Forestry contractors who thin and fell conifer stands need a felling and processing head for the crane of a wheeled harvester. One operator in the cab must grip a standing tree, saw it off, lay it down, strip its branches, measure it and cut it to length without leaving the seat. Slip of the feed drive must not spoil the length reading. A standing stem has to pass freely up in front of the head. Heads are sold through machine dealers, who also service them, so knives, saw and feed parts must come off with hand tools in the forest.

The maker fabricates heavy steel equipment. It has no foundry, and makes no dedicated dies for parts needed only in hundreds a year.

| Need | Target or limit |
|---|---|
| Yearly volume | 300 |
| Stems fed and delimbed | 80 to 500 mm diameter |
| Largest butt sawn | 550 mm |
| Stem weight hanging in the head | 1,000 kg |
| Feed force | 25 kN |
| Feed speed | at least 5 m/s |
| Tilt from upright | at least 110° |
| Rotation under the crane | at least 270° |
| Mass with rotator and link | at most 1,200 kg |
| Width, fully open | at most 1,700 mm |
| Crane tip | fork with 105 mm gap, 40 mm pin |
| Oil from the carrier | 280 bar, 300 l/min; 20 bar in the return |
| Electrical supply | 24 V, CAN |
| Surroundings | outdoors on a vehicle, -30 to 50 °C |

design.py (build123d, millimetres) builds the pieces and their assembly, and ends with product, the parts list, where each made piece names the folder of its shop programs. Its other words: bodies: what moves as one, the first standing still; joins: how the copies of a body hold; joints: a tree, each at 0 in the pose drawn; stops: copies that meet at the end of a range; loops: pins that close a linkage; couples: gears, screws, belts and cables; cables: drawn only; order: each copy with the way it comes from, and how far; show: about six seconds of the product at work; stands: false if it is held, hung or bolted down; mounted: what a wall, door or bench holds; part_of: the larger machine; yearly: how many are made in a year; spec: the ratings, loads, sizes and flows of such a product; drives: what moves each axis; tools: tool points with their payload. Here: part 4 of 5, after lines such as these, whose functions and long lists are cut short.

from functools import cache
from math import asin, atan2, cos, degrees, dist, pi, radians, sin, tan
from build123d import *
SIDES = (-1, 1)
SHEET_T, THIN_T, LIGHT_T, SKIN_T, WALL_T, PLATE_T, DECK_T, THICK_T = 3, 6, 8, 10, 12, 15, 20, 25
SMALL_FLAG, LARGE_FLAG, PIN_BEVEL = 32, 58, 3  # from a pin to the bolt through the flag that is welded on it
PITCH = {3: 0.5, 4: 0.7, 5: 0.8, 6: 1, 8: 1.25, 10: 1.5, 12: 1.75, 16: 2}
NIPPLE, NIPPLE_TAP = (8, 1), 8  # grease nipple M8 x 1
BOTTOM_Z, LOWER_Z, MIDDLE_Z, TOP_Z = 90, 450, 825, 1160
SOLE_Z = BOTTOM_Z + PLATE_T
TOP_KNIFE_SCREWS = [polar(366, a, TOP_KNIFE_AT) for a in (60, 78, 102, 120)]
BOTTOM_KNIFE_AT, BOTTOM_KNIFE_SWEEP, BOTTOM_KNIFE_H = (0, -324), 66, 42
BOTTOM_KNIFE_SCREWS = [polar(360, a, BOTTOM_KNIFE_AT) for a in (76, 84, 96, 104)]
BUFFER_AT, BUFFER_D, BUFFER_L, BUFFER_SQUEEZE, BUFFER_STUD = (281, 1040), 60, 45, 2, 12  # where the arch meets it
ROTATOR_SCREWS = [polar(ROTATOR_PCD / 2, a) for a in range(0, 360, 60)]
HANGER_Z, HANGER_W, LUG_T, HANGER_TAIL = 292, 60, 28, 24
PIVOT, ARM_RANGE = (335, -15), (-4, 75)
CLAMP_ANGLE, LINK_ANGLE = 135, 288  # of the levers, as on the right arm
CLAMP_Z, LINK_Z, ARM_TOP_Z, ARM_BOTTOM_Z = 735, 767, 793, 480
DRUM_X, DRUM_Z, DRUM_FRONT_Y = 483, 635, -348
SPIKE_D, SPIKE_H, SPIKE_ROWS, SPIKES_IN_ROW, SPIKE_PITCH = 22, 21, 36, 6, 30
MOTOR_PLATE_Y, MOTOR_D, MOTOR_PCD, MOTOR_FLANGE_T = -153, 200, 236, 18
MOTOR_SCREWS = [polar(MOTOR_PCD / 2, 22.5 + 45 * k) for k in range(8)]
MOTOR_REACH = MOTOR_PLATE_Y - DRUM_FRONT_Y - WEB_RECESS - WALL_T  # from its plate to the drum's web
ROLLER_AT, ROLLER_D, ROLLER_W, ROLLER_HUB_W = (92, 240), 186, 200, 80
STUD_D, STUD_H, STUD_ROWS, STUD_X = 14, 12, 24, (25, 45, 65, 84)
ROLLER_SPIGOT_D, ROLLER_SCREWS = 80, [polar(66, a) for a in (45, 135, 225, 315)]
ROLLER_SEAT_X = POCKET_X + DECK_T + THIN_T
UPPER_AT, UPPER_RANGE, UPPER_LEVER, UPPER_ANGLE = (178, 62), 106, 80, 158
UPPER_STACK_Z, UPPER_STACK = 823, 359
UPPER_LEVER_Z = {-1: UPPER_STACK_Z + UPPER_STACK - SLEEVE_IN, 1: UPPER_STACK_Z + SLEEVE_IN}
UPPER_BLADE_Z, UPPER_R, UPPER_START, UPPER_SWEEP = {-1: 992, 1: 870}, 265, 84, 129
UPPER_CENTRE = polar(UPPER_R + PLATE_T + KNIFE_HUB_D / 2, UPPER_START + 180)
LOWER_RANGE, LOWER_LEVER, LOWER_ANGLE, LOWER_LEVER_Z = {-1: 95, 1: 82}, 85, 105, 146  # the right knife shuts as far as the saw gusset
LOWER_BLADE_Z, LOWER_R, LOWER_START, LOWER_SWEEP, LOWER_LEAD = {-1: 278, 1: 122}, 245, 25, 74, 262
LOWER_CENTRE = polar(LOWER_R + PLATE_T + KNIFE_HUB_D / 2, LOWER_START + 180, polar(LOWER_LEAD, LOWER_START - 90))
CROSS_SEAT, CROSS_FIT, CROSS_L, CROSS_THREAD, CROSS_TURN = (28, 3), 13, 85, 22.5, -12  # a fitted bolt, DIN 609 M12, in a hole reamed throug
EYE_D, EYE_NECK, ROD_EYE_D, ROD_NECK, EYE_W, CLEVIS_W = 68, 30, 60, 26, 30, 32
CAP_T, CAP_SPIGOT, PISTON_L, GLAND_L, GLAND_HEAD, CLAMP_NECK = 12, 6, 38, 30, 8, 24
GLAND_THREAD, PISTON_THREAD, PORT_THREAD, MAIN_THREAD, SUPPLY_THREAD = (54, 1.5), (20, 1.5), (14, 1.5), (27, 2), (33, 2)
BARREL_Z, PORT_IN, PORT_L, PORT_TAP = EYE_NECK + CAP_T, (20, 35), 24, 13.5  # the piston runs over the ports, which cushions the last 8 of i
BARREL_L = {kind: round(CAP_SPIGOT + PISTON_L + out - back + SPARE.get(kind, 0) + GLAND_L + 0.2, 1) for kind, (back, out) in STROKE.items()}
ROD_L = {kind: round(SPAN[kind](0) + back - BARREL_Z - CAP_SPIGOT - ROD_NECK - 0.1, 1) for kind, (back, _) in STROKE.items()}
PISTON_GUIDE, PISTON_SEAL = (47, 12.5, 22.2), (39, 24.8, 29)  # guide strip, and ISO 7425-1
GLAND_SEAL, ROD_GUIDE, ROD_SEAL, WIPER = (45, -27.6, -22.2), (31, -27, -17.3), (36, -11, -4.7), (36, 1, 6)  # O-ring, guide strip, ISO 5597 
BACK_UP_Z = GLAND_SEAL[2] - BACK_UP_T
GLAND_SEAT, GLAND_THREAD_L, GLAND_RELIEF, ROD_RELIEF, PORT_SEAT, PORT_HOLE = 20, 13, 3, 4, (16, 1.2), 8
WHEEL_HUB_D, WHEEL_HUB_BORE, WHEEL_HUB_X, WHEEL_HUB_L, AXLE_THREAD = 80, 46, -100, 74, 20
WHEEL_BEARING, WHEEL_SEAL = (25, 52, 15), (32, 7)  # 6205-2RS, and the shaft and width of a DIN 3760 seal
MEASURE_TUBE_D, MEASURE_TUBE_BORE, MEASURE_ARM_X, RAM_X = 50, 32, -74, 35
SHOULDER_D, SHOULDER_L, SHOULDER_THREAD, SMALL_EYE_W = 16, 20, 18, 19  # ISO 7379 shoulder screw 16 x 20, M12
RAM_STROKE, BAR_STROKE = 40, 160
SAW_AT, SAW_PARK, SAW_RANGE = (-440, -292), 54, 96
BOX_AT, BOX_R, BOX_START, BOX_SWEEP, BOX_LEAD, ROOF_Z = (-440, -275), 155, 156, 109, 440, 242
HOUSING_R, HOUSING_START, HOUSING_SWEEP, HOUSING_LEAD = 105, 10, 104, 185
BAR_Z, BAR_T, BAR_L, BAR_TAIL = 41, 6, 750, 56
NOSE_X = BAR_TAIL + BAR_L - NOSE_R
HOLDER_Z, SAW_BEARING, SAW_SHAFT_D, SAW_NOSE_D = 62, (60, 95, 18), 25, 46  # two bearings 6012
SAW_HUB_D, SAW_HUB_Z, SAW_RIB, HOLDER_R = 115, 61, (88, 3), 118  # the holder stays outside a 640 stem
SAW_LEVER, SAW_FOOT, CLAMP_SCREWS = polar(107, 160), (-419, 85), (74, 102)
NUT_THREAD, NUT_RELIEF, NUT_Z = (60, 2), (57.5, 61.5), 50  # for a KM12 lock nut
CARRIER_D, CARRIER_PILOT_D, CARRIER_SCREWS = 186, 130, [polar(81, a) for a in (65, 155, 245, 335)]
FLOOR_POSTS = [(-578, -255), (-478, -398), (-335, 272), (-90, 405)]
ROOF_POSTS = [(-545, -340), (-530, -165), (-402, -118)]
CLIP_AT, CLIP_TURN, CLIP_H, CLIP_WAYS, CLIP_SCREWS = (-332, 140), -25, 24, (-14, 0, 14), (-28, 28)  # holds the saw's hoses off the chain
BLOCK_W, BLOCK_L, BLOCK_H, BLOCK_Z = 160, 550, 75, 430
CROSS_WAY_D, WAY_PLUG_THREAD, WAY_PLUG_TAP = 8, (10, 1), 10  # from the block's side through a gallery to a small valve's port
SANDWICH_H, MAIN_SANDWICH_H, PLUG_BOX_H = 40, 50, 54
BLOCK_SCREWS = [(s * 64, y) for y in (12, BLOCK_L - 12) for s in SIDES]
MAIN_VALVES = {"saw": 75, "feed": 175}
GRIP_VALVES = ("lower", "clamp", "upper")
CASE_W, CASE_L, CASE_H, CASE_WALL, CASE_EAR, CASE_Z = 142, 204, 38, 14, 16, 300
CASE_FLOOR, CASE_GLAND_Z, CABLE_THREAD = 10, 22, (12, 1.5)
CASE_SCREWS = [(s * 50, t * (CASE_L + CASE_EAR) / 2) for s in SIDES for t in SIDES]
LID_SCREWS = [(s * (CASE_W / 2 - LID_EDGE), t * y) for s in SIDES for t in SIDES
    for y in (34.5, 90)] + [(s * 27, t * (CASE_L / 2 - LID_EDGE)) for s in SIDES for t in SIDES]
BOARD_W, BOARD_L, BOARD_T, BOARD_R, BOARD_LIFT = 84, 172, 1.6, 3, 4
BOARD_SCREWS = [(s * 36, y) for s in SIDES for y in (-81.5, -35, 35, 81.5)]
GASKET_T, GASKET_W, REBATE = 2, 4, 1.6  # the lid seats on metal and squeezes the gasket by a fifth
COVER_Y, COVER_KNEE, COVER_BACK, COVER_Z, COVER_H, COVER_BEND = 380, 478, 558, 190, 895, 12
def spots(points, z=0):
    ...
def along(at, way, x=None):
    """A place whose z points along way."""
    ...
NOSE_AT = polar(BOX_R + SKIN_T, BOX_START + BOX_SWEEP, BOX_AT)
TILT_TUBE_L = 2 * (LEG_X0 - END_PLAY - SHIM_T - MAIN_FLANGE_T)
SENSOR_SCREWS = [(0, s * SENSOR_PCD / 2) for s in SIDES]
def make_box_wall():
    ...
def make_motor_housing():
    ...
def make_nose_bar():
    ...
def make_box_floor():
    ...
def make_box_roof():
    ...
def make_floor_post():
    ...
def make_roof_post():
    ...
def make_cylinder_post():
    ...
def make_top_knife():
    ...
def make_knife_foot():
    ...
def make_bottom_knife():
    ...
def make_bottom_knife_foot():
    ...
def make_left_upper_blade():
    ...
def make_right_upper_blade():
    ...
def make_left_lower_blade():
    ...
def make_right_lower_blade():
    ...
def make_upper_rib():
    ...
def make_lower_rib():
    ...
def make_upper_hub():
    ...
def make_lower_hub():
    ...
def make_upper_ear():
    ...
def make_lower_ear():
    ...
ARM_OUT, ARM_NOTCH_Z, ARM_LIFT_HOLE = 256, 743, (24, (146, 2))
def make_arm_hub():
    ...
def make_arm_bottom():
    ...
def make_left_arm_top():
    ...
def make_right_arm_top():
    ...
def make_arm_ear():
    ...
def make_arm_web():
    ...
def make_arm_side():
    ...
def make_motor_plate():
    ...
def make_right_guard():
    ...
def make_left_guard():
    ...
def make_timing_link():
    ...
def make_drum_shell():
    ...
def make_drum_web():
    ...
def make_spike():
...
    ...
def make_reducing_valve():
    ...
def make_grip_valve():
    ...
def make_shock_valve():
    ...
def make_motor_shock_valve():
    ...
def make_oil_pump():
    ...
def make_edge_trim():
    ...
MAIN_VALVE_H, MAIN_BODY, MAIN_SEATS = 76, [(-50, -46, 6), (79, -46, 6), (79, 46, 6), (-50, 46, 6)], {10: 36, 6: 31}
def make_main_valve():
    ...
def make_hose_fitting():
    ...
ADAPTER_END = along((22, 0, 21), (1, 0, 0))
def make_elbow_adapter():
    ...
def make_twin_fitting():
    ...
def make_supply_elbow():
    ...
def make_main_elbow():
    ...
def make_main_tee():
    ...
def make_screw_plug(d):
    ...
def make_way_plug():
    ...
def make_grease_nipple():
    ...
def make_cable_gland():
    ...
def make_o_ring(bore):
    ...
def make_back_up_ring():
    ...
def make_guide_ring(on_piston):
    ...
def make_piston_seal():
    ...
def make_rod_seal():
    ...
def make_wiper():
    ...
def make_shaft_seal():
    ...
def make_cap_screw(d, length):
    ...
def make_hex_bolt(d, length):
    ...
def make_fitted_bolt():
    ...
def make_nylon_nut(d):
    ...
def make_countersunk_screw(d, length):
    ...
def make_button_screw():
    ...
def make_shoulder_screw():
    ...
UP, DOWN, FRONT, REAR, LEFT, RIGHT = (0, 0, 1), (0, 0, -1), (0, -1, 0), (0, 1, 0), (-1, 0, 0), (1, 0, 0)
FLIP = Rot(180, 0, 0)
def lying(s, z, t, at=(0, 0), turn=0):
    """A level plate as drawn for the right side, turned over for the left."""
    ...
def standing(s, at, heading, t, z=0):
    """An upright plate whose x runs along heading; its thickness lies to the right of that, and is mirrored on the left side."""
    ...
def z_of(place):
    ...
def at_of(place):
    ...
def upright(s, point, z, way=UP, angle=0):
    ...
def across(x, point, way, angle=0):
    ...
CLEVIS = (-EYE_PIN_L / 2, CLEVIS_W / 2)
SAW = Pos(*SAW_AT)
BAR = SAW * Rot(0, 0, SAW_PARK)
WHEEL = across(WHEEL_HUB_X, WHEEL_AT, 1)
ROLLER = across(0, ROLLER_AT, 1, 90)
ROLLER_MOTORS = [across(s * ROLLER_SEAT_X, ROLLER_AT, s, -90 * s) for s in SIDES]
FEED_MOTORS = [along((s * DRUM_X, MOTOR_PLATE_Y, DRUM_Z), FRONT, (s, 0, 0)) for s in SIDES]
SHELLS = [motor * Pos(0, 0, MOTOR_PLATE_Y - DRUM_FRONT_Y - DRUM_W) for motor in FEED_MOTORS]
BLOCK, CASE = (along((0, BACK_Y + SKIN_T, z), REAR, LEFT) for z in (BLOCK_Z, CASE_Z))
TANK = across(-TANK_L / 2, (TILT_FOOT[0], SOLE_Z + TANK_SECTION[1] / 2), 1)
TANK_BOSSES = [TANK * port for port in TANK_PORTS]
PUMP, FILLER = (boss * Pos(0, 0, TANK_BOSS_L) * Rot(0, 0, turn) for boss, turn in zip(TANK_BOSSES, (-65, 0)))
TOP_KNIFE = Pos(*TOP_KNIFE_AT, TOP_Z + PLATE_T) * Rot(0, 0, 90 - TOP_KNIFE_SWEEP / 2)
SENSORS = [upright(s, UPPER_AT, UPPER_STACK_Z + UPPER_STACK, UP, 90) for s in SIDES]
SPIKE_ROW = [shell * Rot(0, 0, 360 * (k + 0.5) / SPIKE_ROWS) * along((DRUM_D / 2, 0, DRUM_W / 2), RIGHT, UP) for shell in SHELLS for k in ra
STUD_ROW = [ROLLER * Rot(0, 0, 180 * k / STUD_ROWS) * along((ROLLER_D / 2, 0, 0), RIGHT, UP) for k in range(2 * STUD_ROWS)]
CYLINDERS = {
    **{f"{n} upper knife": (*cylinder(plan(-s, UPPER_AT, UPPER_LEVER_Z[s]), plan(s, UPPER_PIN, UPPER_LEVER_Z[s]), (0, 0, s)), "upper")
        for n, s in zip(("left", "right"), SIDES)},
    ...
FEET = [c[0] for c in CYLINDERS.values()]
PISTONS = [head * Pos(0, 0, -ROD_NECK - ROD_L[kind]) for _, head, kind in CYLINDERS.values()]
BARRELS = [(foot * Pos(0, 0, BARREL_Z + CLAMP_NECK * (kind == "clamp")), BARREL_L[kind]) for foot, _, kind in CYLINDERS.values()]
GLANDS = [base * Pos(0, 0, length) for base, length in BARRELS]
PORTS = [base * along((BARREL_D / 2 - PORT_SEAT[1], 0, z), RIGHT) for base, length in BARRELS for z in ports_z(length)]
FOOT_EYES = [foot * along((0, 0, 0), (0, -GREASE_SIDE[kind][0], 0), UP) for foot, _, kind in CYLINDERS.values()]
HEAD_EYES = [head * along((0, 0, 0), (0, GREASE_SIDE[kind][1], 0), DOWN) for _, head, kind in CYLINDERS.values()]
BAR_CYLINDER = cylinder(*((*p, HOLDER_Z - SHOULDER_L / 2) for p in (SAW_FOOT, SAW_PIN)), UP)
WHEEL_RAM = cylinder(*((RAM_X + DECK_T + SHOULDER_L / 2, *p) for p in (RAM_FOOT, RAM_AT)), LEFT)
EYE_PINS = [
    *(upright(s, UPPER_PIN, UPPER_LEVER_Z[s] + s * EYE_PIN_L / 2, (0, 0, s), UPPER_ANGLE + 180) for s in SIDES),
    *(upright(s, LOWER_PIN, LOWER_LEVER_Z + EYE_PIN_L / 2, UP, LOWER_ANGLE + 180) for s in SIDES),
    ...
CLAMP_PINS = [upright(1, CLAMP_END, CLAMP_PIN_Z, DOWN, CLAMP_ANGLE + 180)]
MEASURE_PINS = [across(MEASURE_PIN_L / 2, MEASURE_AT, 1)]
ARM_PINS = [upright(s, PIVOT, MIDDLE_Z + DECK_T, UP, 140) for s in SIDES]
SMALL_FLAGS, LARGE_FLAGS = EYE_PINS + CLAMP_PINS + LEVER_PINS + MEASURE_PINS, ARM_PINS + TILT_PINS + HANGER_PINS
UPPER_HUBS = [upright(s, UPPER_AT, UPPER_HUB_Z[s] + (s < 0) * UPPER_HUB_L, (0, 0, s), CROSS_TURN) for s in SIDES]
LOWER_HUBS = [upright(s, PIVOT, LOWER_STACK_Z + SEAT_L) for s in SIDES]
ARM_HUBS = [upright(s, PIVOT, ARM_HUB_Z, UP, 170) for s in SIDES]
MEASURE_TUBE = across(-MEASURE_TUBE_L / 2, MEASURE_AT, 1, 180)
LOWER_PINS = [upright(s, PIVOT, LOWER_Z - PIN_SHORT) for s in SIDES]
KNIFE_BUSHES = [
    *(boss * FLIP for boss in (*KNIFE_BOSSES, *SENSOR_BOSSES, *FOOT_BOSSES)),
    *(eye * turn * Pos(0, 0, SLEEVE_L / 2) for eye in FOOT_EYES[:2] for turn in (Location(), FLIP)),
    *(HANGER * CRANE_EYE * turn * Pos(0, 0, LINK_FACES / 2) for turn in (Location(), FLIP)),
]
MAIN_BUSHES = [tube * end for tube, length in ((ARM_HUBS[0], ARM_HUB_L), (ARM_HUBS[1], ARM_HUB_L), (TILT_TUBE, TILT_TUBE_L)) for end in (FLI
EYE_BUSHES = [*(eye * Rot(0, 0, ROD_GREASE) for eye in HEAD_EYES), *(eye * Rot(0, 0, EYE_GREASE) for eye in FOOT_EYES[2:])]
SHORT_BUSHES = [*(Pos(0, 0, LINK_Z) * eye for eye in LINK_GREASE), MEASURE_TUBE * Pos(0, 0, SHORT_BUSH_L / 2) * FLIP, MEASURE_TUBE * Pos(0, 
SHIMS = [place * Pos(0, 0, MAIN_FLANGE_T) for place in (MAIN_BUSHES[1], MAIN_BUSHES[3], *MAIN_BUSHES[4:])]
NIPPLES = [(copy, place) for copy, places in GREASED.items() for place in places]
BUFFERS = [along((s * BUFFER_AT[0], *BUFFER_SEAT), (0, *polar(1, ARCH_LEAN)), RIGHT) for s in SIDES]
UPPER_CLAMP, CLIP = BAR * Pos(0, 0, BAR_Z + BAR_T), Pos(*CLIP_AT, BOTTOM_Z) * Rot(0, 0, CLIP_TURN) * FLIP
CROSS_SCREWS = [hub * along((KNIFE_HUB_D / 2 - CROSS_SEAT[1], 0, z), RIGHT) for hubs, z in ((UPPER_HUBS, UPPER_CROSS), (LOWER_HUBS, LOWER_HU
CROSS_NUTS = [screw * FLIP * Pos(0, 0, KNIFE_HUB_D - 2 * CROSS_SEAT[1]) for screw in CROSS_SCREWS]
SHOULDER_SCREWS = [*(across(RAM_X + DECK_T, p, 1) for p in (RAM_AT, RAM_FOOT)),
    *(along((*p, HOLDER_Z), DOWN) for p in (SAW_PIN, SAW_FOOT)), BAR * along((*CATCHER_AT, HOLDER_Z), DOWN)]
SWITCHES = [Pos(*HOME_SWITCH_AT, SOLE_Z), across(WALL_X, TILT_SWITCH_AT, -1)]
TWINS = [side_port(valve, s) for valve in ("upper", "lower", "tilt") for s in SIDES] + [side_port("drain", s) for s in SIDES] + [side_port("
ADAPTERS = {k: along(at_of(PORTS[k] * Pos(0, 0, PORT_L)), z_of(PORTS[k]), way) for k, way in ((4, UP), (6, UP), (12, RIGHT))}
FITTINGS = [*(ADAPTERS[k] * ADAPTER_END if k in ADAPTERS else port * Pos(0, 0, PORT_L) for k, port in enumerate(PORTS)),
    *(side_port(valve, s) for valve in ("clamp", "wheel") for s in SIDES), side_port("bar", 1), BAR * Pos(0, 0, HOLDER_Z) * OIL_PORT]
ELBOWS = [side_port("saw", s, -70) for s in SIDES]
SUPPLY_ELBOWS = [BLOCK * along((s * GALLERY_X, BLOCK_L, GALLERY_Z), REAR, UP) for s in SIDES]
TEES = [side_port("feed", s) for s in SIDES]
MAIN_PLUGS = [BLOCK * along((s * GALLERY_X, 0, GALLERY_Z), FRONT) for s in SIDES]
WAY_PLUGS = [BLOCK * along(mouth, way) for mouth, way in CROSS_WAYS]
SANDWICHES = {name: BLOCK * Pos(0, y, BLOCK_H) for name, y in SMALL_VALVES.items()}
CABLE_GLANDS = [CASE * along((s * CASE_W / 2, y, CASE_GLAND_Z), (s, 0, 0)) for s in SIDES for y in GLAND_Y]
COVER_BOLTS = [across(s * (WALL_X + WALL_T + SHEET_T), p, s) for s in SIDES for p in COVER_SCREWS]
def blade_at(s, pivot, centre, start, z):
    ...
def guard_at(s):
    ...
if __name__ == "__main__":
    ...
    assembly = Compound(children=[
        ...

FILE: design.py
        Pos(*BOX_AT, SKIN_T) * Rot(0, 0, BOX_START) * make_box_wall(),  # Box wall-1
        Pos(*SAW_AT, SOLE_Z) * Rot(0, 0, HOUSING_START) * FLIP * make_motor_housing(),  # Motor housing-1
        standing(1, NOSE_AT, BOX_START + BOX_SWEEP - 180, DECK_T, SKIN_T) * make_nose_bar(),  # Nose bar-1
        *[Pos(*p, BOTTOM_Z) * FLIP * make_floor_post() for p in FLOOR_POSTS],  # Floor post
        *[Pos(*p, SOLE_Z) * make_roof_post() for p in ROOF_POSTS],  # Roof post
        Pos(*SAW_FOOT, BOTTOM_Z) * FLIP * make_cylinder_post(),  # Cylinder post-1
        Pos(*BOTTOM_KNIFE_AT, SOLE_Z) * Rot(0, 180, 0) * Rot(0, 0, 90 - BOTTOM_KNIFE_SWEEP / 2) * make_bottom_knife(),  # Bottom knife-1
        Pos(0, 0, BOTTOM_Z - WALL_T) * make_bottom_knife_foot(),  # Bottom knife foot-1
        *[Pos(*p, SOLE_Z) * make_hex_bolt(12, 30) for p in BOTTOM_KNIFE_SCREWS],  # Bottom knife bolt
        TANK * make_oil_tank(),  # Oil tank-1
        *[p * make_tank_boss() for p in TANK_BOSSES],  # Tank boss
        Location() * make_box_floor(),  # Box floor-1
        Pos(0, 0, ROOF_Z) * make_box_roof(),  # Box roof-1
        *[p * make_countersunk_screw(10, 25) for p in [*(spot * FLIP for spot in spots(FLOOR_POSTS)), *spots(ROOF_POSTS, ROOF_Z + LIGHT_T)]],  # Box screw
        TOP_KNIFE * make_top_knife(),  # Top knife-1
        Pos(0, 0, TOP_Z + PLATE_T) * make_knife_foot(),  # Knife foot-1
        *[Pos(*p, TOP_Z) * FLIP * make_hex_bolt(12, 30) for p in TOP_KNIFE_SCREWS],  # Top knife bolt
        *[p * make_buffer() for p in BUFFERS],  # Tilt buffer
        *[p * make_upper_hub() for p in UPPER_HUBS],  # Upper knife hub
        blade_at(-1, UPPER_AT, UPPER_CENTRE, UPPER_START, UPPER_BLADE_Z[-1]) * make_left_upper_blade(),  # Left upper blade-1
        blade_at(1, UPPER_AT, UPPER_CENTRE, UPPER_START, UPPER_BLADE_Z[1]) * make_right_upper_blade(),  # Right upper blade-1
        *[lying(s, UPPER_BLADE_Z[s] + 34, DECK_T, UPPER_AT) * make_upper_rib() for s in SIDES],  # Upper rib
        *[lying(s, UPPER_LEVER_Z[s] + z, PLATE_T, UPPER_AT, UPPER_ANGLE) * make_upper_ear() for s in SIDES for z in CLEVIS],  # Upper ear
        *[upright(s, UPPER_AT, UPPER_STACK_Z + UPPER_STACK - PIN_SHORT, UP, CROSS_TURN) * make_upper_pin() for s in SIDES],  # Upper knife pin
        *[p * make_lower_hub() for p in LOWER_HUBS],  # Lower knife hub
        blade_at(-1, PIVOT, LOWER_CENTRE, LOWER_START, LOWER_BLADE_Z[-1]) * make_left_lower_blade(),  # Left lower blade-1
        blade_at(1, PIVOT, LOWER_CENTRE, LOWER_START, LOWER_BLADE_Z[1]) * make_right_lower_blade(),  # Right lower blade-1
        *[lying(s, LOWER_BLADE_Z[s] + 60, DECK_T, PIVOT) * make_lower_rib() for s in SIDES],  # Lower rib
        *[lying(s, LOWER_LEVER_Z + z, PLATE_T, PIVOT, LOWER_ANGLE) * make_lower_ear() for s in SIDES for z in CLEVIS],  # Lower ear
        *[p * make_lower_pin() for p in LOWER_PINS],  # Lower knife pin
        *[p * make_fitted_bolt() for p in CROSS_SCREWS],  # Cross screw
        *[p * make_nylon_nut(12) for p in CROSS_NUTS],  # Cross nut
        *[p * make_angle_sensor_body() for p in SENSORS],  # Diameter sensor
        *[p * Pos(0, 0, -PIN_SHORT) * make_angle_sensor_magnet() for p in SENSORS],  # Diameter magnet
        *[p * make_arm_hub() for p in ARM_HUBS],  # Arm hub
        lying(-1, ARM_TOP_Z, PLATE_T, PIVOT) * make_left_arm_top(),  # Left arm top-1
        lying(1, ARM_TOP_Z, PLATE_T, PIVOT) * make_right_arm_top(),  # Right arm top-1
        *[lying(s, ARM_BOTTOM_Z, WALL_T, PIVOT) * make_arm_bottom() for s in SIDES],  # Arm bottom
        *[lying(s, CLAMP_Z + z, PLATE_T, PIVOT, CLAMP_ANGLE) * make_arm_ear() for s in SIDES for z in CLEVIS],  # Arm ear
        lying(-1, CLAMP_Z + CLEVIS[1], PLATE_T, PIVOT, LINK_ANGLE) * make_arm_ear(),  # Arm ear-5
        *[standing(s, (PIVOT[0] + WALL_T, PIVOT[1]), 90, WALL_T) * make_arm_web() for s in SIDES],  # Arm web
        *[standing(s, (PIVOT[0] + ARM_OUT - 4, PIVOT[1]), 90, LIGHT_T) * make_arm_side() for s in SIDES],  # Arm side
        *[standing(s, (DRUM_X, MOTOR_PLATE_Y + DECK_T), 0, DECK_T, DRUM_Z) * make_motor_plate() for s in SIDES],  # Motor plate
        guard_at(-1) * make_left_guard(),  # Left guard-1
        guard_at(1) * make_right_guard(),  # Right guard-1
        *[p * make_arm_pin() for p in ARM_PINS],  # Arm pin
        Pos(0, 0, LINK_Z) * make_timing_link(),  # Timing link-1
        *[p * make_feed_motor_case() for p in FEED_MOTORS],  # Feed motor case
        *[p * make_feed_motor_hub() for p in FEED_MOTORS],  # Feed motor hub
        *[p * spot * make_cap_screw(16, 35) for p in FEED_MOTORS for spot in spots(MOTOR_SCREWS, MOTOR_FLANGE_T)],  # Motor screw
        *[p * make_drum_shell() for p in SHELLS],  # Drum shell
        *[p * Pos(0, 0, MOTOR_REACH) * make_drum_web() for p in FEED_MOTORS],  # Drum web
        *[row * Pos(SPIKE_PITCH * (k - (SPIKES_IN_ROW - 1) / 2), 0) * make_spike() for row in SPIKE_ROW for k in range(SPIKES_IN_ROW)],  # Spike

        *[p * spot * make_cap_screw(16, 35) for p in FEED_MOTORS for spot in spots(DRUM_HOLES, MOTOR_REACH + WALL_T)],  # Drum screw
        ROLLER * make_centre_roller(),  # Centre roller-1
        *[row * Pos(s * x, 0) * make_stud() for k, row in enumerate(STUD_ROW) for x in STUD_X[k % 2 :: 2] for s in SIDES],  # Stud
        *[p * make_roller_motor_case() for p in ROLLER_MOTORS],  # Centre motor case
        *[across(s * ROLLER_SEAT_X, ROLLER_AT, s, 90) * make_roller_motor_shaft() for s in SIDES],  # Centre motor shaft
        *[p * spot * make_cap_screw(12, 40) for p in ROLLER_MOTORS for spot in spots(ROLLER_SCREWS, 16)],  # Centre motor screw
        *[p * make_sleeve_eye() for p in FOOT_EYES[:2]],  # Sleeve eye
        *[p * make_eye() for p in FOOT_EYES[2:]],  # Cylinder eye
        *[p * make_rod_eye() for p in HEAD_EYES],  # Rod eye
        FEET[6] * Pos(0, 0, EYE_NECK) * make_cylinder_neck(),  # Cylinder neck-1
        *[p * Pos(0, 0, -CAP_T) * make_cylinder_cap() for p, _ in BARRELS],  # Cylinder cap
        *[p * make_upper_barrel() for p, _ in BARRELS[:2]],  # Upper barrel
        *[p * make_lower_barrel() for p, _ in BARRELS[2:4]],  # Lower barrel
        *[p * make_tilt_barrel() for p, _ in BARRELS[4:6]],  # Tilt barrel
        *[p * make_clamp_barrel() for p, _ in BARRELS[6:]],  # Clamp barrel
        *[p * make_port_boss() for p in PORTS],  # Port boss
        *[p * make_gland() for p in GLANDS],  # Cylinder gland
        *[p * make_piston() for p in PISTONS],  # Piston
        *[p * make_upper_rod() for p in PISTONS[:2]],  # Upper rod
        *[p * make_lower_rod() for p in PISTONS[2:4]],  # Lower rod
        *[p * make_tilt_rod() for p in PISTONS[4:6]],  # Tilt rod
        PISTONS[6] * make_clamp_rod(),  # Clamp rod-1
        PISTONS[3] * Pos(0, 0, PISTON_L) * make_stop_tube(),  # Stop tube-1
        *[p * Pos(0, 0, PISTON_SEAL[1] + 0.4) * make_piston_seal() for p in PISTONS],  # Piston seal
        *[p * Pos(0, 0, PISTON_GUIDE[1] + 0.1) * make_guide_ring(True) for p in PISTONS],  # Piston guide
        *[p * Pos(0, 0, (GLAND_SEAL[1] + BACK_UP_Z) / 2) * make_o_ring(GLAND_SEAL[0]) for p in GLANDS],  # Gland seal
        *[p * Pos(0, 0, BACK_UP_Z) * make_back_up_ring() for p in GLANDS],  # Back up ring
        *[p * Pos(0, 0, ROD_GUIDE[1] + 0.1) * make_guide_ring(False) for p in GLANDS],  # Rod guide
        *[p * Pos(0, 0, ROD_SEAL[1] + 0.6) * make_rod_seal() for p in GLANDS],  # Rod seal
        *[p * Pos(0, 0, WIPER[1] + 0.1) * make_wiper() for p in GLANDS],  # Wiper
        *[p * make_eye_pin() for p in EYE_PINS],  # Eye pin
        *[p * make_clamp_pin() for p in CLAMP_PINS],  # Clamp pin
        *[p * make_measuring_pin() for p in MEASURE_PINS],  # Measuring pin
        *[p * make_small_flag() for p in SMALL_FLAGS],  # Small flag
        *[p * Pos(SMALL_FLAG, 0, THIN_T) * make_hex_bolt(8, 20) for p in SMALL_FLAGS],  # Small flag bolt
        *[p * make_large_flag() for p in LARGE_FLAGS],  # Large flag
        *[p * Pos(LARGE_FLAG, 0, LIGHT_T) * make_hex_bolt(12, 20) for p in LARGE_FLAGS],  # Large flag bolt
        *[p * make_knife_bush() for p in KNIFE_BUSHES],  # Knife bush
        *[p * make_main_bush() for p in MAIN_BUSHES],  # Main bush
        *[p * make_eye_bush() for p in EYE_BUSHES],  # Eye bush
        *[p * make_short_bush() for p in SHORT_BUSHES],  # Short bush
        *[p * make_shim_pack() for p in SHIMS],  # Shim pack
        *[p * make_grease_nipple() for _, p in NIPPLES],  # Grease nipple
        MEASURE_TUBE * make_measuring_tube(),  # Measuring tube-1
        standing(1, (MEASURE_ARM_X, 0), 90, THICK_T) * make_measuring_arm(),  # Measuring arm-1
        standing(1, (RAM_X, 0), 90, DECK_T) * make_ram_lever(),  # Ram lever-1
        WHEEL * make_wheel_hub(),  # Wheel hub-1
        *[WHEEL * Pos(0, 0, z) * make_wheel_bearing_outer() for z in (BEARING_IN, BEARING_OUT - WHEEL_BEARING[2])],  # Wheel bearing outer
        *[WHEEL * Pos(0, 0, z) * make_wheel_bearing_inner() for z in (BEARING_IN, BEARING_OUT - WHEEL_BEARING[2])],  # Wheel bearing inner
        WHEEL * Pos(0, 0, BEARING_IN + WHEEL_BEARING[2]) * make_bearing_spacer(),  # Bearing spacer-1
        WHEEL * Pos(0, 0, WHEEL_HUB_L - WHEEL_SEAL[1]) * make_shaft_seal(),  # Wheel seal-1
        WHEEL * make_wheel_axle(),  # Wheel axle-1
        WHEEL * Pos(0, 0, WHEEL_Z) * make_measuring_wheel(),  # Measuring wheel-1
        *[WHEEL * spot * make_cap_screw(8, 25) for spot in spots(WHEEL_SCREWS, WHEEL_Z + WALL_T)],  # Wheel screw
        WHEEL * Pos(0, 0, BEARING_IN) * FLIP * make_encoder_magnet(),  # Length encoder magnet-1
        WHEEL * FLIP * make_encoder_body(),  # Length encoder-1
        *[p * spot * make_cap_screw(5, 16) for p, points in ((WHEEL * FLIP, ENCODER_SCREWS), *((q, SENSOR_SCREWS) for q in SENSORS)) for spot in spots(points, 6)],  # Sensor screw
        WHEEL_RAM[0] * make_wheel_ram_barrel(),  # Wheel ram barrel-1
        WHEEL_RAM[1] * make_wheel_ram_rod(),  # Wheel ram rod-1
        *[p * make_shoulder_screw() for p in SHOULDER_SCREWS],  # Shoulder screw
        SAW * make_saw_carrier(),  # Saw carrier-1
        *[SAW * spot * make_cap_screw(10, 30) for spot in spots(CARRIER_SCREWS, CARRIER_TOP_Z)],  # Carrier screw
        SAW * make_saw_motor_case(),  # Saw motor case-1
        BAR * make_saw_motor_shaft(),  # Saw motor shaft-1
        *[SAW * spot * make_cap_screw(12, 25) for spot in spots(MOTOR_TAPS, CARRIER_TOP_Z + 12)],  # Saw motor screw
        *[SAW * Pos(0, 0, z) * make_saw_bearing_inner() for z in SAW_BEARINGS_Z],  # Saw bearing inner
        *[SAW * Pos(0, 0, z) * make_saw_bearing_outer() for z in SAW_BEARINGS_Z],  # Saw bearing outer
        SAW * Pos(0, 0, SAW_HUB_Z + SAW_BEARING[2]) * make_saw_spacer(),  # Saw spacer-1
        SAW * Pos(0, 0, NUT_Z) * make_lock_nut(),  # Lock nut-1
        BAR * Pos(0, 0, SAW_HUB_Z) * make_holder_hub(),  # Holder hub-1
        BAR * Pos(0, 0, HOLDER_Z) * make_bar_holder(),  # Bar holder-1
        UPPER_CLAMP * make_bar_clamp(),  # Bar clamp-1
        UPPER_CLAMP * TENSION_PIN * make_tension_pin(),  # Tension pin-1
        UPPER_CLAMP * TENSION_SCREW * make_cap_screw(6, 40),  # Tension screw-1
        BAR * Pos(0, 0, BAR_Z - SKIN_T) * make_bar_plate(),  # Bar plate-1
        *[BAR * Pos(x, 0, BAR_Z - SKIN_T) * FLIP * make_hex_bolt(12, 50) for x in CLAMP_SCREWS],  # Bar screw
        BAR * Pos(0, 0, BAR_Z) * make_saw_bar(),  # Saw bar-1
        BAR * Pos(NOSE_X, 0, BAR_Z) * make_nose_sprocket(),  # Nose sprocket-1
        BAR * Pos(0, 0, BAR_Z - 1) * make_saw_chain(),  # Saw chain-1
        BAR * Pos(0, 0, SPROCKET_Z) * make_sprocket(),  # Drive sprocket-1
        BAR * Pos(0, 0, SPROCKET_Z - 4) * FLIP * make_hex_bolt(8, 20),  # Sprocket bolt-1
        BAR_CYLINDER[0] * make_bar_cylinder_barrel(),  # Bar cylinder barrel-1
        BAR_CYLINDER[1] * make_bar_cylinder_rod(),  # Bar cylinder rod-1
        CLIP * make_hose_clip(),  # Hose clip-1
        *[CLIP * Pos(x, 0, CLIP_H) * make_cap_screw(6, 35) for x in CLIP_SCREWS],  # Clip screw
        *[p * make_proximity_switch() for p in SWITCHES],  # Proximity switch
        BLOCK * make_valve_block(),  # Valve block-1
        *[BLOCK * spot * make_cap_screw(10, 85) for spot in spots(BLOCK_SCREWS, BLOCK_H)],  # Block screw
        *[SANDWICHES[name] * make_reducing_valve() for name in ("bar", "wheel")],  # Reducing valve
        *[SANDWICHES[name] * make_grip_valve() for name in GRIP_VALVES],  # Grip valve
        SANDWICHES["tilt"] * make_shock_valve(),  # Shock valve-1
        *[p * Pos(0, 0, SANDWICH_H) * make_small_valve() for name, p in SANDWICHES.items() if name != "tilt"],  # Solenoid valve
        SANDWICHES["tilt"] * Pos(0, 0, SANDWICH_H) * make_small_valve(),  # Tilt valve-1
        *[BLOCK * spot * make_cap_screw(5, 90) for spot in spots(SMALL_TAPS, BLOCK_H + SANDWICH_H + 42)],  # Valve screw
        *[BLOCK * Pos(0, y, BLOCK_H) * make_motor_shock_valve() for y in MAIN_VALVES.values()],  # Motor shock valve
        *[BLOCK * Pos(0, y, BLOCK_H + MAIN_SANDWICH_H) * make_main_valve() for y in MAIN_VALVES.values()],  # Main valve
        *[BLOCK * spot * make_cap_screw(10, 100) for spot in spots(MAIN_TAPS, BLOCK_H + MAIN_SANDWICH_H + MAIN_SEATS[10])],  # Main valve screw
        *[BLOCK * spot * make_cap_screw(6, 90) for spot in spots(MIDDLE_TAPS, BLOCK_H + MAIN_SANDWICH_H + MAIN_SEATS[6])],  # Middle valve screw
        *[p * make_hose_fitting() for p in FITTINGS],  # Hose fitting
        *[p * make_elbow_adapter() for p in ADAPTERS.values()],  # Elbow adapter
        *[p * make_twin_fitting() for p in TWINS],  # Twin fitting
        *[p * make_main_elbow() for p in ELBOWS],  # Main elbow
        *[p * make_supply_elbow() for p in SUPPLY_ELBOWS],  # Supply elbow
        *[p * make_main_tee() for p in TEES],  # Main tee
        *[p * make_screw_plug(SUPPLY_THREAD[0]) for p in MAIN_PLUGS],  # Main plug
        *[p * make_way_plug() for p in WAY_PLUGS],  # Way plug
        FILLER * make_screw_plug(MAIN_THREAD[0]),  # Filler plug-1
        PUMP * make_oil_pump(),  # Chain oil pump-1
        CASE * make_controller_case(),  # Controller case-1
        *[CASE * spot * make_board_spacer() for spot in spots(BOARD_SCREWS, CASE_FLOOR)],  # Board spacer
        CASE * Pos(0, 0, CASE_FLOOR + BOARD_LIFT) * make_controller_board(),  # Controller board-1
        *[CASE * spot * make_cap_screw(3, 10) for spot in spots(BOARD_SCREWS, CASE_FLOOR + BOARD_LIFT + BOARD_T)],  # Board screw
        CASE * Pos(0, 0, CASE_H - REBATE) * make_lid_gasket(),  # Lid gasket-1
        CASE * Pos(0, 0, CASE_H) * make_controller_lid(),  # Controller lid-1
        *[CASE * spot * make_cap_screw(4, 10) for spot in spots(LID_SCREWS, CASE_H + SHEET_T)],  # Lid screw
        *[CASE * spot * make_cap_screw(6, 16) for spot in spots(CASE_SCREWS, LIGHT_T)],  # Case screw
        *[p * make_cable_gland() for p in CABLE_GLANDS],  # Cable gland
        Pos(0, 0, COVER_Z) * make_rear_cover(),  # Rear cover-1
        *[lying(s, COVER_Z + COVER_H, SHEET_T) * make_cover_cap() for s in SIDES],  # Cover cap
        along((0, COVER_BACK + SHEET_T, COVER_Z), FRONT, RIGHT) * make_edge_trim(),  # Edge trim-1
        *[p * make_button_screw() for p in COVER_BOLTS],  # Cover screw
    ])


# ---- Pieces

S355, WEAR, ALLOY, BRONZE = "structural steel S355", "wear steel 450 HB", "alloy steel 42CrMo4", "phosphor bronze"
GREY, BLACK, YELLOW = "#3f464e paint", "#26282c paint", "#e6b21e paint"


def made(material, finish, names, **more):
    return {name: {"folder": name.lower().replace(" ", "_"), "material": material, "finish": finish, **more} for name in names.split(", ")}


def bought(what, grams, *threads, finish="zinc steel", material="steel", **more):
    return {"bought": what, "grams": grams, "finish": finish, "material": material, "threads": [t for some in threads for t in some], **more}


def thread(male, size, z0, z1, points=((0, 0),), place=Location()):
    d, pitch = size if isinstance(size, tuple) else (size, PITCH[size])
    return [{"male": male, "d": d, "pitch": pitch, "from": at_of(place * Pos(*p, z0)), "to": at_of(place * Pos(*p, z1))} for p in points]


ROTATOR_NAME = "hydraulic rotator 55 kN, vane motor 2.5 kNm, with two hose elbows"
FEED_CM3, ROLLER_CM3, SAW_CM3 = 530, 275, 19
FEED_MOTOR_NAME = f"radial-piston wheel motor {FEED_CM3} cm3, 350 bar"
ROLLER_MOTOR_NAME = f"orbital wheel motor {ROLLER_CM3} cm3, 280 bar, splined, with cross-port relief valves and two case drain ports"
SAW_MOTOR_NAME = f"bent-axis saw motor {SAW_CM3} cm3, with a flow limiter for 9000 rpm"
BAR_NAME = "harvester guide bar 750 mm, 0.404 inch, with nose sprocket"
BAR_CYLINDER_NAME, RAM_NAME = f"hydraulic cylinder 32/18 x {BAR_STROKE}", f"hydraulic cylinder 25/14 x {RAM_STROKE}"
ENCODER_NAME, SENSOR_NAME = "magnetic pulse encoder 24 V, 2 channels", "Hall angle sensor 24 V, 0.5 to 4.5 V"
PIECES = {
    **made(S355, GREY, "Crane link, Arch front, Arch back, Outer cheek, Inner cheek, Shoulder plate, Arch band, Crown, Lever boss"),
    **made(S355, "light grey paint", "Leg guard"),
    **made(S355, GREY, "Bottom plate, Lower deck, Middle deck, Top deck, Spine web, Pocket wall, Motor pad, Pocket roof, Pocket floor, Pocket back, Ram lug, Side wall, Back plate"),
    **made(S355, GREY, "Tilt tube, Knife boss, Foot boss, Sensor boss, Hook plate, Buffer post, Hook gusset, Cylinder lug, Tilt lug, Outrigger, Lug stay"),
    **made(S355, GREY, "Saw gusset, Ear gusset, Oil tank, Tank boss"),
    **made(S355, GREY, "Box wall, Motor housing, Nose bar, Floor post, Roof post, Cylinder post, Box roof, Rear cover, Cover cap, Knife foot, Bottom knife foot"),
    **made(WEAR, GREY, "Box floor, Timing link"),
    **made(WEAR, "steel", "Face plate, Wear plate, Left wing, Right wing, Top knife, Bottom knife, Measuring wheel"),
    **made(WEAR, "steel", "Left upper blade, Right upper blade, Left lower blade, Right lower blade, Upper rib"),
    **made(S355, YELLOW, "Upper knife hub, Upper ear, Lower knife hub, Lower rib, Lower ear"),
    **made(S355, GREY, "Arm hub, Left arm top, Right arm top, Arm bottom, Arm ear, Arm web, Arm side, Motor plate, Left guard, Right guard"),
    **made(S355, BLACK, "Drum shell, Drum web, Centre roller"),
    **made("bolt steel 23MnB4", "steel", "Spike, Stud"),
    **made(S355, GREY, "Sleeve eye, Cylinder eye, Rod eye, Cylinder neck, Cylinder cap, Port boss"),
    **{name: piece for kind, length in BARREL_L.items()
        for name, piece in made(S355, GREY, f"{kind.title()} barrel", threads=thread(False, GLAND_THREAD, length, length - GLAND_SEAT + GLAND_RELIEF)).items()},
    **made("ductile iron", "blackened steel", "Cylinder gland", threads=thread(True, GLAND_THREAD, -GLAND_THREAD_L - GLAND_RELIEF, -GLAND_RELIEF)),
    **made("ductile iron", "steel", "Piston", threads=thread(False, PISTON_THREAD, 0, PISTON_L)),
    **made(S355, "chrome", "Upper rod, Lower rod, Tilt rod, Clamp rod", threads=thread(True, PISTON_THREAD, 1, PISTON_L - ROD_RELIEF)),
    **made(ALLOY, "steel", "Hanger pin, Tilt pin, Lever pin, Upper knife pin, Lower knife pin, Arm pin, Eye pin, Clamp pin, Measuring pin"),
    **made(BRONZE, "bronze", "Link bush, Knife bush, Main bush, Eye bush, Short bush"),
    **made(S355, GREY, "Small flag, Large flag, Measuring tube, Measuring arm, Ram lever, Wheel hub, Bar holder, Holder hub, Bar clamp, Bar plate"),
    **made(ALLOY, "blackened steel", "Wheel axle, Saw carrier, Tension pin"),
    **made(S355, "blackened steel", "Valve block, Bearing spacer, Saw spacer, Stop tube"),
    **made("aluminium 6061-T6", "aluminium", "Controller case"),
    **made("aluminium 5052-H32", "aluminium", "Controller lid"),
    **made("rubber NBR", "black rubber", "Lid gasket"),
    **made("FR4", "green plastic", "Controller board"),
    "Rotator stator": bought(ROTATOR_NAME, 32000, thread(False, 12, HANGER_PIN_L / 2, HANGER_PIN_L / 2 - LUG_T, place=along((LARGE_FLAG, 0, HANGER_Z), REAR)),
        finish=GREY),
    "Rotator rotor": bought(ROTATOR_NAME, 18000, thread(False, 16, 0, 30, ROTATOR_SCREWS), finish=GREY),
    "Feed motor case": bought(FEED_MOTOR_NAME, 28000, finish=BLACK),
    "Feed motor hub": bought(FEED_MOTOR_NAME, 10000, thread(False, 16, MOTOR_REACH, MOTOR_REACH - 28, DRUM_HOLES), finish=BLACK),
    "Centre motor case": bought(ROLLER_MOTOR_NAME, 11500, finish=BLACK),
    "Centre motor shaft": bought(ROLLER_MOTOR_NAME, 1700, finish="steel"),
    "Saw motor case": bought(SAW_MOTOR_NAME, 5500, finish=BLACK),
    "Saw motor shaft": bought(SAW_MOTOR_NAME, 550, thread(False, 8, SPROCKET_Z + 0.5, SPROCKET_Z + 20), finish="steel"),
    "Saw bar": bought(BAR_NAME, 2300, finish=YELLOW),
    "Nose sprocket": bought(BAR_NAME, 40, finish="steel"),
    "Saw chain": bought("harvester saw chain, 0.404 inch, 2.0 mm gauge", 600, finish="blackened steel"),
    "Drive sprocket": bought("hardened rim sprocket, 0.404 inch, 13 teeth, keyed 25 bore", 550, finish="steel"),
    "Saw bearing inner": bought("sealed ball bearing 6012-2RS", 170, finish="steel"),
    "Saw bearing outer": bought("sealed ball bearing 6012-2RS", 250, finish="steel"),
    "Lock nut": bought("bearing lock nut KM12", 170, thread(False, NUT_THREAD, 0, 11), finish="steel"),
    "Wheel bearing inner": bought("sealed ball bearing 6205-2RS", 45, finish="steel"),
    "Wheel bearing outer": bought("sealed ball bearing 6205-2RS", 85, finish="steel"),
    "Wheel seal": bought("shaft seal DIN 3760 AS 32 x 52 x 7", 12, finish="black rubber", material="rubber NBR"),
    "Bar cylinder barrel": bought(BAR_CYLINDER_NAME, 1400, finish=BLACK),
    "Bar cylinder rod": bought(BAR_CYLINDER_NAME, 650, finish="chrome"),
    "Wheel ram barrel": bought(RAM_NAME, 500, finish=BLACK),
    "Wheel ram rod": bought(RAM_NAME, 150, finish="chrome"),
    "Length encoder": bought(ENCODER_NAME, 150, finish="aluminium", material="aluminium"),
    "Length encoder magnet": bought(ENCODER_NAME, 40, thread(True, 10, 0, -16)),
    "Diameter sensor": bought(SENSOR_NAME, 130, finish="aluminium", material="aluminium"),
    "Diameter magnet": bought(SENSOR_NAME, 25, thread(True, 8, 0, -12)),
    "Proximity switch": bought("inductive proximity switch M12, 24 V PNP, with lock nut", 30, thread(True, (12, 1), 0, -15)),
    "Tilt buffer": bought("polyurethane buffer 60 x 45, 90 Shore A, with M12 stud", 220, thread(True, 12, 0, -BUFFER_STUD), finish="black rubber", material="TPU"),
    "Shim pack": bought("steel shim rings 50 x 76, picked to leave 0.5 of end play", 60, finish="steel"),
    "Hose clip": bought("block clamp for three hoses of 10", 30, finish="black plastic", material="PA6"),
    "Reducing valve": bought("3-way pressure reducing valve, sandwich plate ISO 4401-03, 315 bar", 1200, finish=BLACK),
    "Grip valve": bought("proportional 3-way pressure reducing valve, 20 to 250 bar, sandwich plate ISO 4401-03, coil 24 V 0.8 A", 1500, finish=BLACK),
    "Shock valve": bought("relief and make-up valves, A and B to T, sandwich plate ISO 4401-03, set to 300 bar", 1600, finish=BLACK),
    "Motor shock valve": bought("relief and make-up valves, A and B to T, sandwich plate ISO 4401-07, 300 l/min, set to 300 bar", 4800, finish=BLACK),
    "Tilt valve": bought("4/4 proportional valve ISO 4401-03 with a float position beyond down, 315 bar, two coils 24 V 0.8 A", 2000, finish=BLACK),
    "Chain oil pump": bought("hydraulically stroked chain oil pump M27 x 2, 3 to 10 cm3 a stroke, throttled, with check valves and dip tube", 550, thread(True, MAIN_THREAD, 0, -15)),
    "Solenoid valve": bought("4/3 proportional valve ISO 4401-03, 315 bar, two coils 24 V 0.8 A", 2000, finish=BLACK),
    "Main valve": bought("4/3 proportional valve ISO 4401-07, internal pilot and drain, 350 bar, 300 l/min, two coils 24 V 0.8 A", 9500, finish=BLACK),
    "Hose fitting": bought("hose fitting M14 x 1.5, DN8", 80, thread(True, PORT_THREAD, 0, -11)),
    "Elbow adapter": bought("adjustable elbow M14 x 1.5, male and female", 110, thread(True, PORT_THREAD, 0, -11), thread(False, PORT_THREAD, 0, -PORT_TAP, place=ADAPTER_END)),
    "Twin fitting": bought("swivel twin hose fitting M14 x 1.5, DN8", 190, thread(True, PORT_THREAD, 0, -11)),
    "Main elbow": bought("swivel elbow hose fitting M27 x 2, DN16", 550, thread(True, MAIN_THREAD, 0, -15)),
    "Supply elbow": bought("swivel elbow hose fitting M33 x 2, DN25", 900, thread(True, SUPPLY_THREAD, 0, -15)),
    "Main tee": bought("swivel tee hose fitting M27 x 2, DN16", 800, thread(True, MAIN_THREAD, 0, -15)),
    "Main plug": bought("screw plug DIN 908 M33 x 2", 130, thread(True, SUPPLY_THREAD, 0, -16)),
    "Way plug": bought("screw plug DIN 908 M10 x 1 with captive NBR seal, 400 bar", 7, thread(True, WAY_PLUG_THREAD, 0, -8)),
    "Filler plug": bought("filler plug M27 x 2 with vacuum valve", 70, thread(True, MAIN_THREAD, 0, -16)),
    "Grease nipple": bought("grease nipple DIN 71412 M8 x 1", 5, thread(True, NIPPLE, 0, -6)),
    "Shoulder screw": bought("shoulder screw ISO 7379 16 x 20, M12", 80, thread(True, 12, 0, -SHOULDER_THREAD), finish="blackened steel"),
    "Spiral wrap": bought("spiral hose guard 90", 1100, finish="#e6b21e plastic", material="HDPE"),
    "Wrap saddle": bought("saddle clamp DIN 1593 for 90 tube", 200),
    "Edge trim": bought("self-gripping edge trim for 3 mm sheet", 20, finish="black rubber", material="rubber"),
    "Board spacer": bought("spacer sleeve 6 x 3.2 x 4", 0.2, finish="aluminium", material="aluminium"),
    "Cable gland": {"bought": "GLAND M12"},
    "Gland seal": {"bought": "ORING 45x3"},
    "Back up ring": bought("uncut polyurethane back-up ring 45 x 50 x 1.4, 55 Shore D, 400 bar", 0.6, finish="black rubber", material="TPU"),
    "Piston seal": bought("polyurethane piston seal ISO 7425-1 50 x 39 x 4.2, 400 bar", 4, finish="black rubber", material="TPU"),
    "Rod seal": bought("polyurethane rod seal ISO 5597 28 x 36 x 6.3, 400 bar", 3, finish="black rubber", material="TPU"),
    "Wiper": bought("polyurethane wiper ISO 6195 A 28 x 36", 2, finish="black rubber", material="TPU"),
    "Piston guide": bought("guide strip 9.5 x 1.5, cut for a piston of 50", 3, finish="black plastic", material="acetal (POM)", flexible=True),
    "Rod guide": bought("guide strip 9.5 x 1.5, cut for a rod of 28", 2, finish="black plastic", material="acetal (POM)", flexible=True),
    # Screws and bolts are 10.9 or better. They, the lock nut, the magnets and the pistons go in with medium thread lock, which also seals the pistons' threads.
    **{f"{name} screw": {"bought": f"ISO4762 {size}"} for name, size in {
        "Rotator": "M16x40", "Motor": "M16x35", "Drum": "M16x35", "Centre motor": "M12x40", "Wheel": "M8x25", "Sensor": "M5x16", "Carrier": "M10x30",
        "Saw motor": "M12x25", "Tension": "M6x40", "Clip": "M6x35", "Block": "M10x85", "Valve": "M5x90", "Main valve": "M10x100",
        "Middle valve": "M6x90", "Board": "M3x10", "Lid": "M4x10", "Case": "M6x16"}.items()},
    **{f"{name} bolt": {"bought": f"ISO4017 {size}"}
        for name, size in {"Top knife": "M12x30", "Bottom knife": "M12x30", "Small flag": "M8x20", "Large flag": "M12x20", "Sprocket": "M8x20", "Saddle": "M8x12", "Hanger": "M10x65"}.items()},
    "Switch target": {"bought": "ISO4762 M16x35"},  # its tip stands 2.5 from the tilt switch
    "Box screw": {"bought": "ISO10642 M10x25"},
    "Cross screw": bought("fitted bolt DIN 609 M12 x 85, shank 13 k6", 100, thread(True, 12, CROSS_THREAD - CROSS_L, -CROSS_L)),
    "Cross nut": {"bought": "ISO7040 M12"},
    "Bar screw": {"bought": "ISO4017 M12x50"},
    "Hanger nut": {"bought": "ISO7040 M10"},
    "Cover screw": {"bought": "ISO7380 M10x16"},
}


# ---- Order of assembly, with the welds and press fits that each step makes

JOINS, GROUPS = [], {}


def copies(names):
    """'Pin-1, Bush-2..4' as a list of copies."""
    found = []
    for name in names.split(", "):
        piece, _, numbers = name.partition("-")
        first, _, last = numbers.partition("..")
        found += [f"{piece}-{k}" for k in range(int(first), int(last or first) + 1)] if numbers else [name]
    return found


def put(names, way=None, travel=0, path=None, **joined):
    JOINS.extend([a, b, kind] for kind, others in joined.items() for a in copies(names) for b in copies(others))
    return {"put": copies(names), **({"path": path} if path else {"from": list(way), "travel": travel} if way else {})}


def group(name, *steps):
    GROUPS[name] = [c for step in steps for item in step.get("put", ()) for c in GROUPS.get(item[1:], [item])]
    return {"group": name, "steps": list(steps)}


def minus(way):
    return tuple(-v for v in way)


def each(name, places, numbers, travel, **joined):
    """Copies that go in one by one, each against the z of its place."""
    return [put(f"{name}-{k}", z_of(places[k - 1]), travel, **joined) for k in numbers]


def nipples(copy):
    return [put(f"Grease nipple-{k}", z_of(place), 10) for k, (on, place) in enumerate(NIPPLES, 1) if on == copy]


def flagged(size, k, pin, length, *aside):
    """A pin with its flag welded on, and the flag's bolt; in a narrow place they come in from aside."""
    way = z_of({"Small": SMALL_FLAGS, "Large": LARGE_FLAGS}[size][k - 1])
    out, name = [tuple((length + 2) * v for v in way), *aside], pin.lower().replace("-", " ")
    return [group(name, put(pin), put(f"{size} flag-{k}", way, 10, weld=pin), *nipples(pin)), put(f"@{name}", path=out), put(f"{size} flag bolt-{k}", path=out)]


def flag(size, *numbers):
    return [c for k in numbers for c in copies(f"{size} flag-{k}, {size} flag bolt-{k}")]


HANDS = ((1, -1, "left"), (2, 1, "right"))  # copy, side and name


def frame_side(k, s, hand):
    out, wall, boss = (s, 0, 0), f"Side wall-{k}", 2 * k - 1
    return [
        put(wall, out, 250, weld="Bottom plate-1, Back plate-1, Lower deck-1, Middle deck-1, Top deck-1, Oil tank-1"),
        put(f"{hand.title()} wing-1", FRONT, 100, weld="Face plate-1, Middle deck-1"),
        put(f"Knife boss-{boss}", UP, 60, weld="Middle deck-1"),
        put(f"Foot boss-{k}", DOWN, 60, weld="Bottom plate-1"),
        put(f"Knife boss-{boss + 1}", DOWN, 60, weld="Lower deck-1"),
        put(f"Sensor boss-{k}", UP, 60, weld="Top deck-1"),
        put(f"Hook plate-{k}", out, 120, weld="Middle deck-1, Top deck-1"),
        put(f"Buffer post-{k}", REAR, 40, weld=f"Hook plate-{k}"),
        put(f"Hook gusset-{k}", UP, 100, weld=f"Middle deck-1, Hook plate-{k}"),
        put(f"Outrigger-{2 * k - 1}..{2 * k}", UP, 100, weld=f"Bottom plate-1, {wall}"),
        put(f"Tilt lug-{2 * k - 1}..{2 * k}", UP, 100, weld=f"Bottom plate-1, Outrigger-{2 * k - 1}..{2 * k}"),
    ]


FRAME = group(
    "frame",
    put("Bottom plate-1"),
    put("Cylinder post-1, Floor post-1..4", DOWN, 50, weld="Bottom plate-1"),
    put("Roof post-1..3", UP, 50, weld="Bottom plate-1"),
    put("Face plate-1", UP, 50, weld="Bottom plate-1"),
    put("Pocket wall-1..2", REAR, 250, weld="Bottom plate-1, Face plate-1"),
    *(put(f"Motor pad-{k}", (s, 0, 0), 20, weld=f"Pocket wall-{k}") for k, s, _ in HANDS),
    put("Pocket floor-1", REAR, 250, weld="Face plate-1, Pocket wall-1..2"),
    put("Lower deck-1", REAR, 320, weld="Face plate-1, Pocket wall-1..2"),
    put("Pocket back-1", REAR, 100, weld="Lower deck-1, Pocket wall-1..2"),
    put("Ram lug-1", UP, 160, weld="Pocket back-1"),
    put("Pocket roof-1", UP, 50, weld="Face plate-1, Pocket back-1, Pocket wall-1..2"),
    put("Middle deck-1", REAR, 320, weld="Face plate-1"),
    put("Spine web-1", REAR, 100, weld="Face plate-1, Middle deck-1"),
    put("Back plate-1", REAR, 100, weld="Bottom plate-1, Lower deck-1, Middle deck-1"),
    put("Cylinder lug-1..2", RIGHT, 400, weld="Back plate-1"),
    put("Lug stay-1..2", REAR, 50, weld="Bottom plate-1, Back plate-1"),
    group("tank", put("Oil tank-1"), *each("Tank boss", TANK_BOSSES, (1, 2), 20, weld="Oil tank-1")),
    put("@tank", REAR, 160),
    put("Top deck-1", UP, 50, weld="Face plate-1, Spine web-1, Back plate-1"),
    put("Wear plate-1", FRONT, 50, weld="Face plate-1"),
    *(step for hand in HANDS for step in frame_side(*hand)),
    put("Tilt tube-1", RIGHT, TILT_TUBE_L, weld="Side wall-1..2"),
    put("Saw gusset-1, Ear gusset-1", FRONT, 100, weld="Bottom plate-1, Face plate-1"),
    put("Motor housing-1", UP, 150, weld="Bottom plate-1"),
    put("Box wall-1", LEFT, 200, weld="Bottom plate-1"),
    put("Nose bar-1", FRONT, 50, weld="Box wall-1"),
    *(put(f"Knife bush-{k}", path=[(0, 0, 180 if z_of(KNIFE_BUSHES[k - 1])[2] > 0 else -100), (0, -200, 0)], press=boss)
        for k, boss in enumerate(copies("Knife boss-1..4, Sensor boss-1..2, Foot boss-1..2"), 1)),
    *each("Main bush", MAIN_BUSHES, (5, 6), 55, press="Tilt tube-1"),
    *(step for copy in copies("Tilt tube-1, Knife boss-1..4, Sensor boss-1..2") for step in nipples(copy)),
    put("Tilt buffer-1..2", z_of(BUFFERS[0]), 20),
)
JOINS.append(["Oil tank-1", "Bottom plate-1", "weld"])

TILT_FRAME = group(
    "tilt frame",
    put("Arch front-1"),
    put("Inner cheek-1..2, Outer cheek-1..2", REAR, 50, weld="Arch front-1"),
    *(put(f"Lever boss-{2 * k - 1 + n}", REAR, 100, weld=f"{cheek} cheek-{k}") for k in (1, 2) for n, cheek in enumerate(("Inner", "Outer"))),
    put("Arch band-1", REAR, 200, weld="Arch front-1, Inner cheek-1..2"),
    *(put(f"Shoulder plate-{k}", (s, 0, 1), 50, weld=f"Arch front-1, Outer cheek-{k}") for k, s, _ in HANDS),
    put("Arch back-1", REAR, 50, weld="Inner cheek-1..2, Outer cheek-1..2, Arch band-1, Shoulder plate-1..2"),
    put("Crown-1", UP, 50, weld="Arch front-1, Arch back-1, Shoulder plate-1..2"),
    put("Leg guard-1", RIGHT, 50, weld="Outer cheek-2"),
)


def knife(level, k, s, hand):
    hub, blade = f"{level} knife hub-{k}", f"{hand.title()} {level.lower()} blade-1"
    return group(f"{hand} {level.lower()} knife", put(hub), put(f"{level} rib-{k}", UP, 300, weld=hub), put(blade, (-s, -1, 0), 100, weld=f"{hub}, {level} rib-{k}"),
        put(f"{level} ear-{2 * k - 1}..{2 * k}", (-s, 0, 0) if level == "Upper" else REAR, 80, weld=hub))


def arm(k, s, hand):
    hub, top, bottom, plate = f"Arm hub-{k}", f"{hand.title()} arm top-1", f"Arm bottom-{k}", f"Motor plate-{k}"
    return group(
        f"{hand} arm",
        put(hub),
        put(bottom, DOWN, 30, weld=hub),
        put(f"Arm ear-{2 * k - 1}..{2 * k}", UP, 130, weld=hub),
        *([put("Arm ear-5", UP, 100, weld=hub)] if s < 0 else []),
        put(top, UP, 40, weld=hub),
        put(f"Arm web-{k}", FRONT, 100, weld=f"{hub}, {bottom}"),
        put(f"Arm side-{k}", FRONT, 100, weld=f"{top}, {bottom}"),
        put(plate, FRONT, 50, weld=f"{top}, {bottom}, Arm web-{k}, Arm side-{k}"),
        put(f"{hand.title()} guard-1", (s, 0, 0.3), 100, weld=plate),
        *each("Main bush", MAIN_BUSHES, (2 * k - 1, 2 * k), 55, press=hub),
        *nipples(hub),
        put(f"Feed motor case-{k}, Feed motor hub-{k}", FRONT, 160),
        put(f"Motor screw-{8 * k - 7}..{8 * k}", FRONT, 40),
    )


def drum(k, hand):
    rows = range((k - 1) * SPIKE_ROWS, k * SPIKE_ROWS)
    spikes = [put(f"Spike-{n * SPIKES_IN_ROW + 1}..{(n + 1) * SPIKES_IN_ROW}", z_of(SPIKE_ROW[n]), 10, weld=f"Drum shell-{k}") for n in rows]
    return group(f"{hand} drum", put(f"Drum shell-{k}"), put(f"Drum web-{k}", FRONT, 60, weld=f"Drum shell-{k}"), *spikes)


def cylinder_steps(k, name):
    """Builds cylinder k: the rod goes through the gland before it takes the piston."""
    foot, _, kind = CYLINDERS[name]
    out, side, eye = z_of(foot), z_of(PORTS[2 * k - 1]), z_of(FOOT_EYES[k - 1])
    barrel, stem = (f"{kind.title()} {part}-{2 - k % 2}" for part in ("barrel", "rod"))
    foot_eye = f"Sleeve eye-{k}" if k < 3 else f"Cylinder eye-{k - 2}"
    base = [f"Cylinder cap-{k}", *["Cylinder neck-1"] * (name == "clamp"), foot_eye]
    return [
        group(
            f"{name} barrel",
            put(barrel),
            put(f"Cylinder cap-{k}", minus(out), 10, weld=barrel),
            *(put(piece, minus(out), 10, weld=to) for to, piece in zip(base, base[1:])),
            put(f"Port boss-{2 * k - 1}..{2 * k}", side, 10, weld=barrel),
            *(put(f"Elbow adapter-{n}", side, 15) for n, port in enumerate(ADAPTERS, 1) if port == 2 * k - 2),
            *(each("Hose fitting", FITTINGS, (2 * k - 1, 2 * k), 15) if k > 4 else []),  # the knives' cylinders go in without theirs
            *(each("Knife bush", KNIFE_BUSHES, (2 * k + 7, 2 * k + 8), 35, press=foot_eye) if k < 3 else [put(f"Eye bush-{k + 5}", eye, 35, press=foot_eye)]),
            *nipples(foot_eye),
        ),
        group(f"{name} gland", put(f"Cylinder gland-{k}"), {**put(f"Rod guide-{k}"), "in_place": "wound"},
            put(f"Rod seal-{k}", out, 25), put(f"Wiper-{k}", out, 10), put(f"Back up ring-{k}", minus(out), 10), put(f"Gland seal-{k}", minus(out), 10)),
        group(
            f"{name} rod",
            put(stem),
            put(f"Rod eye-{k}", out, 10, weld=stem),
            put(f"Eye bush-{k}", eye, 35, press=f"Rod eye-{k}"),
            *nipples(f"Rod eye-{k}"),
            put(f"@{name} gland", minus(out), ROD_L[kind]),
            *([put("Stop tube-1", minus(out), 60)] if name == "right lower knife" else []),
            put(f"Piston-{k}", minus(out), 40),
            put(f"Piston seal-{k}", minus(out), 32),
            {**put(f"Piston guide-{k}"), "in_place": "wound"},
        ),
        group(f"{name} cylinder", put(f"@{name} barrel"), put(f"@{name} rod", out, BARREL_L[kind] + 10)),
    ]


MEASURING = [
    group(
        "measuring arm",
        put("Measuring tube-1"),
        put("Measuring arm-1", LEFT, 80, weld="Measuring tube-1"),
        put("Ram lever-1", RIGHT, 90, weld="Measuring tube-1"),
        put("Wheel hub-1", LEFT, 60, weld="Measuring arm-1"),
        *each("Short bush", SHORT_BUSHES, (3, 4), 30, press="Measuring tube-1"),
        *nipples("Measuring tube-1"),
        put("Wheel bearing outer-2, Wheel bearing inner-2", RIGHT, 30),
        put("Wheel seal-1", RIGHT, 10, press="Wheel hub-1"),
        put("Wheel axle-1", RIGHT, 70),
        put("Bearing spacer-1", LEFT, 65),
        put("Wheel bearing outer-1, Wheel bearing inner-1", LEFT, 30),
        put("Length encoder magnet-1", LEFT, 30),
        put("Length encoder-1", LEFT, 10),
        put("Sensor screw-1..3", LEFT, 20),
        put("Measuring wheel-1", RIGHT, 15),
        put("Wheel screw-1..4", RIGHT, 30),
    ),
    put("Wheel ram barrel-1, Wheel ram rod-1", FRONT, 220),
    put("Shoulder screw-2", RIGHT, 40),
    put("@measuring arm", path=[(0, 0, 15), (0, -150, 0)]),
    *flagged("Small", 14, "Measuring pin-1", MEASURE_PIN_L),
    put("Shoulder screw-1", RIGHT, 40),
]
JOINS += [[f"Wheel bearing {ring}-{k}", seat, "press"] for k in (1, 2) for ring, seat in (("outer", "Wheel hub-1"), ("inner", "Wheel axle-1"))]

CENTRE_ROLLER = [
    group("centre roller", put("Centre roller-1"), *(put(f"Stud-{4 * n + 1}..{4 * n + 4}", z_of(row), 10, weld="Centre roller-1") for n, row in enumerate(STUD_ROW))),
    put("@centre roller", FRONT, 220),
    *(step for k, s, _ in HANDS for step in (put(f"Centre motor case-{k}, Centre motor shaft-{k}", path=[(s * 120, 0, 0), (0, 0, 16), (s * 27, 0, 0), (0, 0, 64), (s * 200, 0, 0)]),
        put(f"Centre motor screw-{4 * k - 3}..{4 * k}", path=[(s * 156, 0, 0), (0, 0, 80), (s * 200, 0, 0)]))),
]
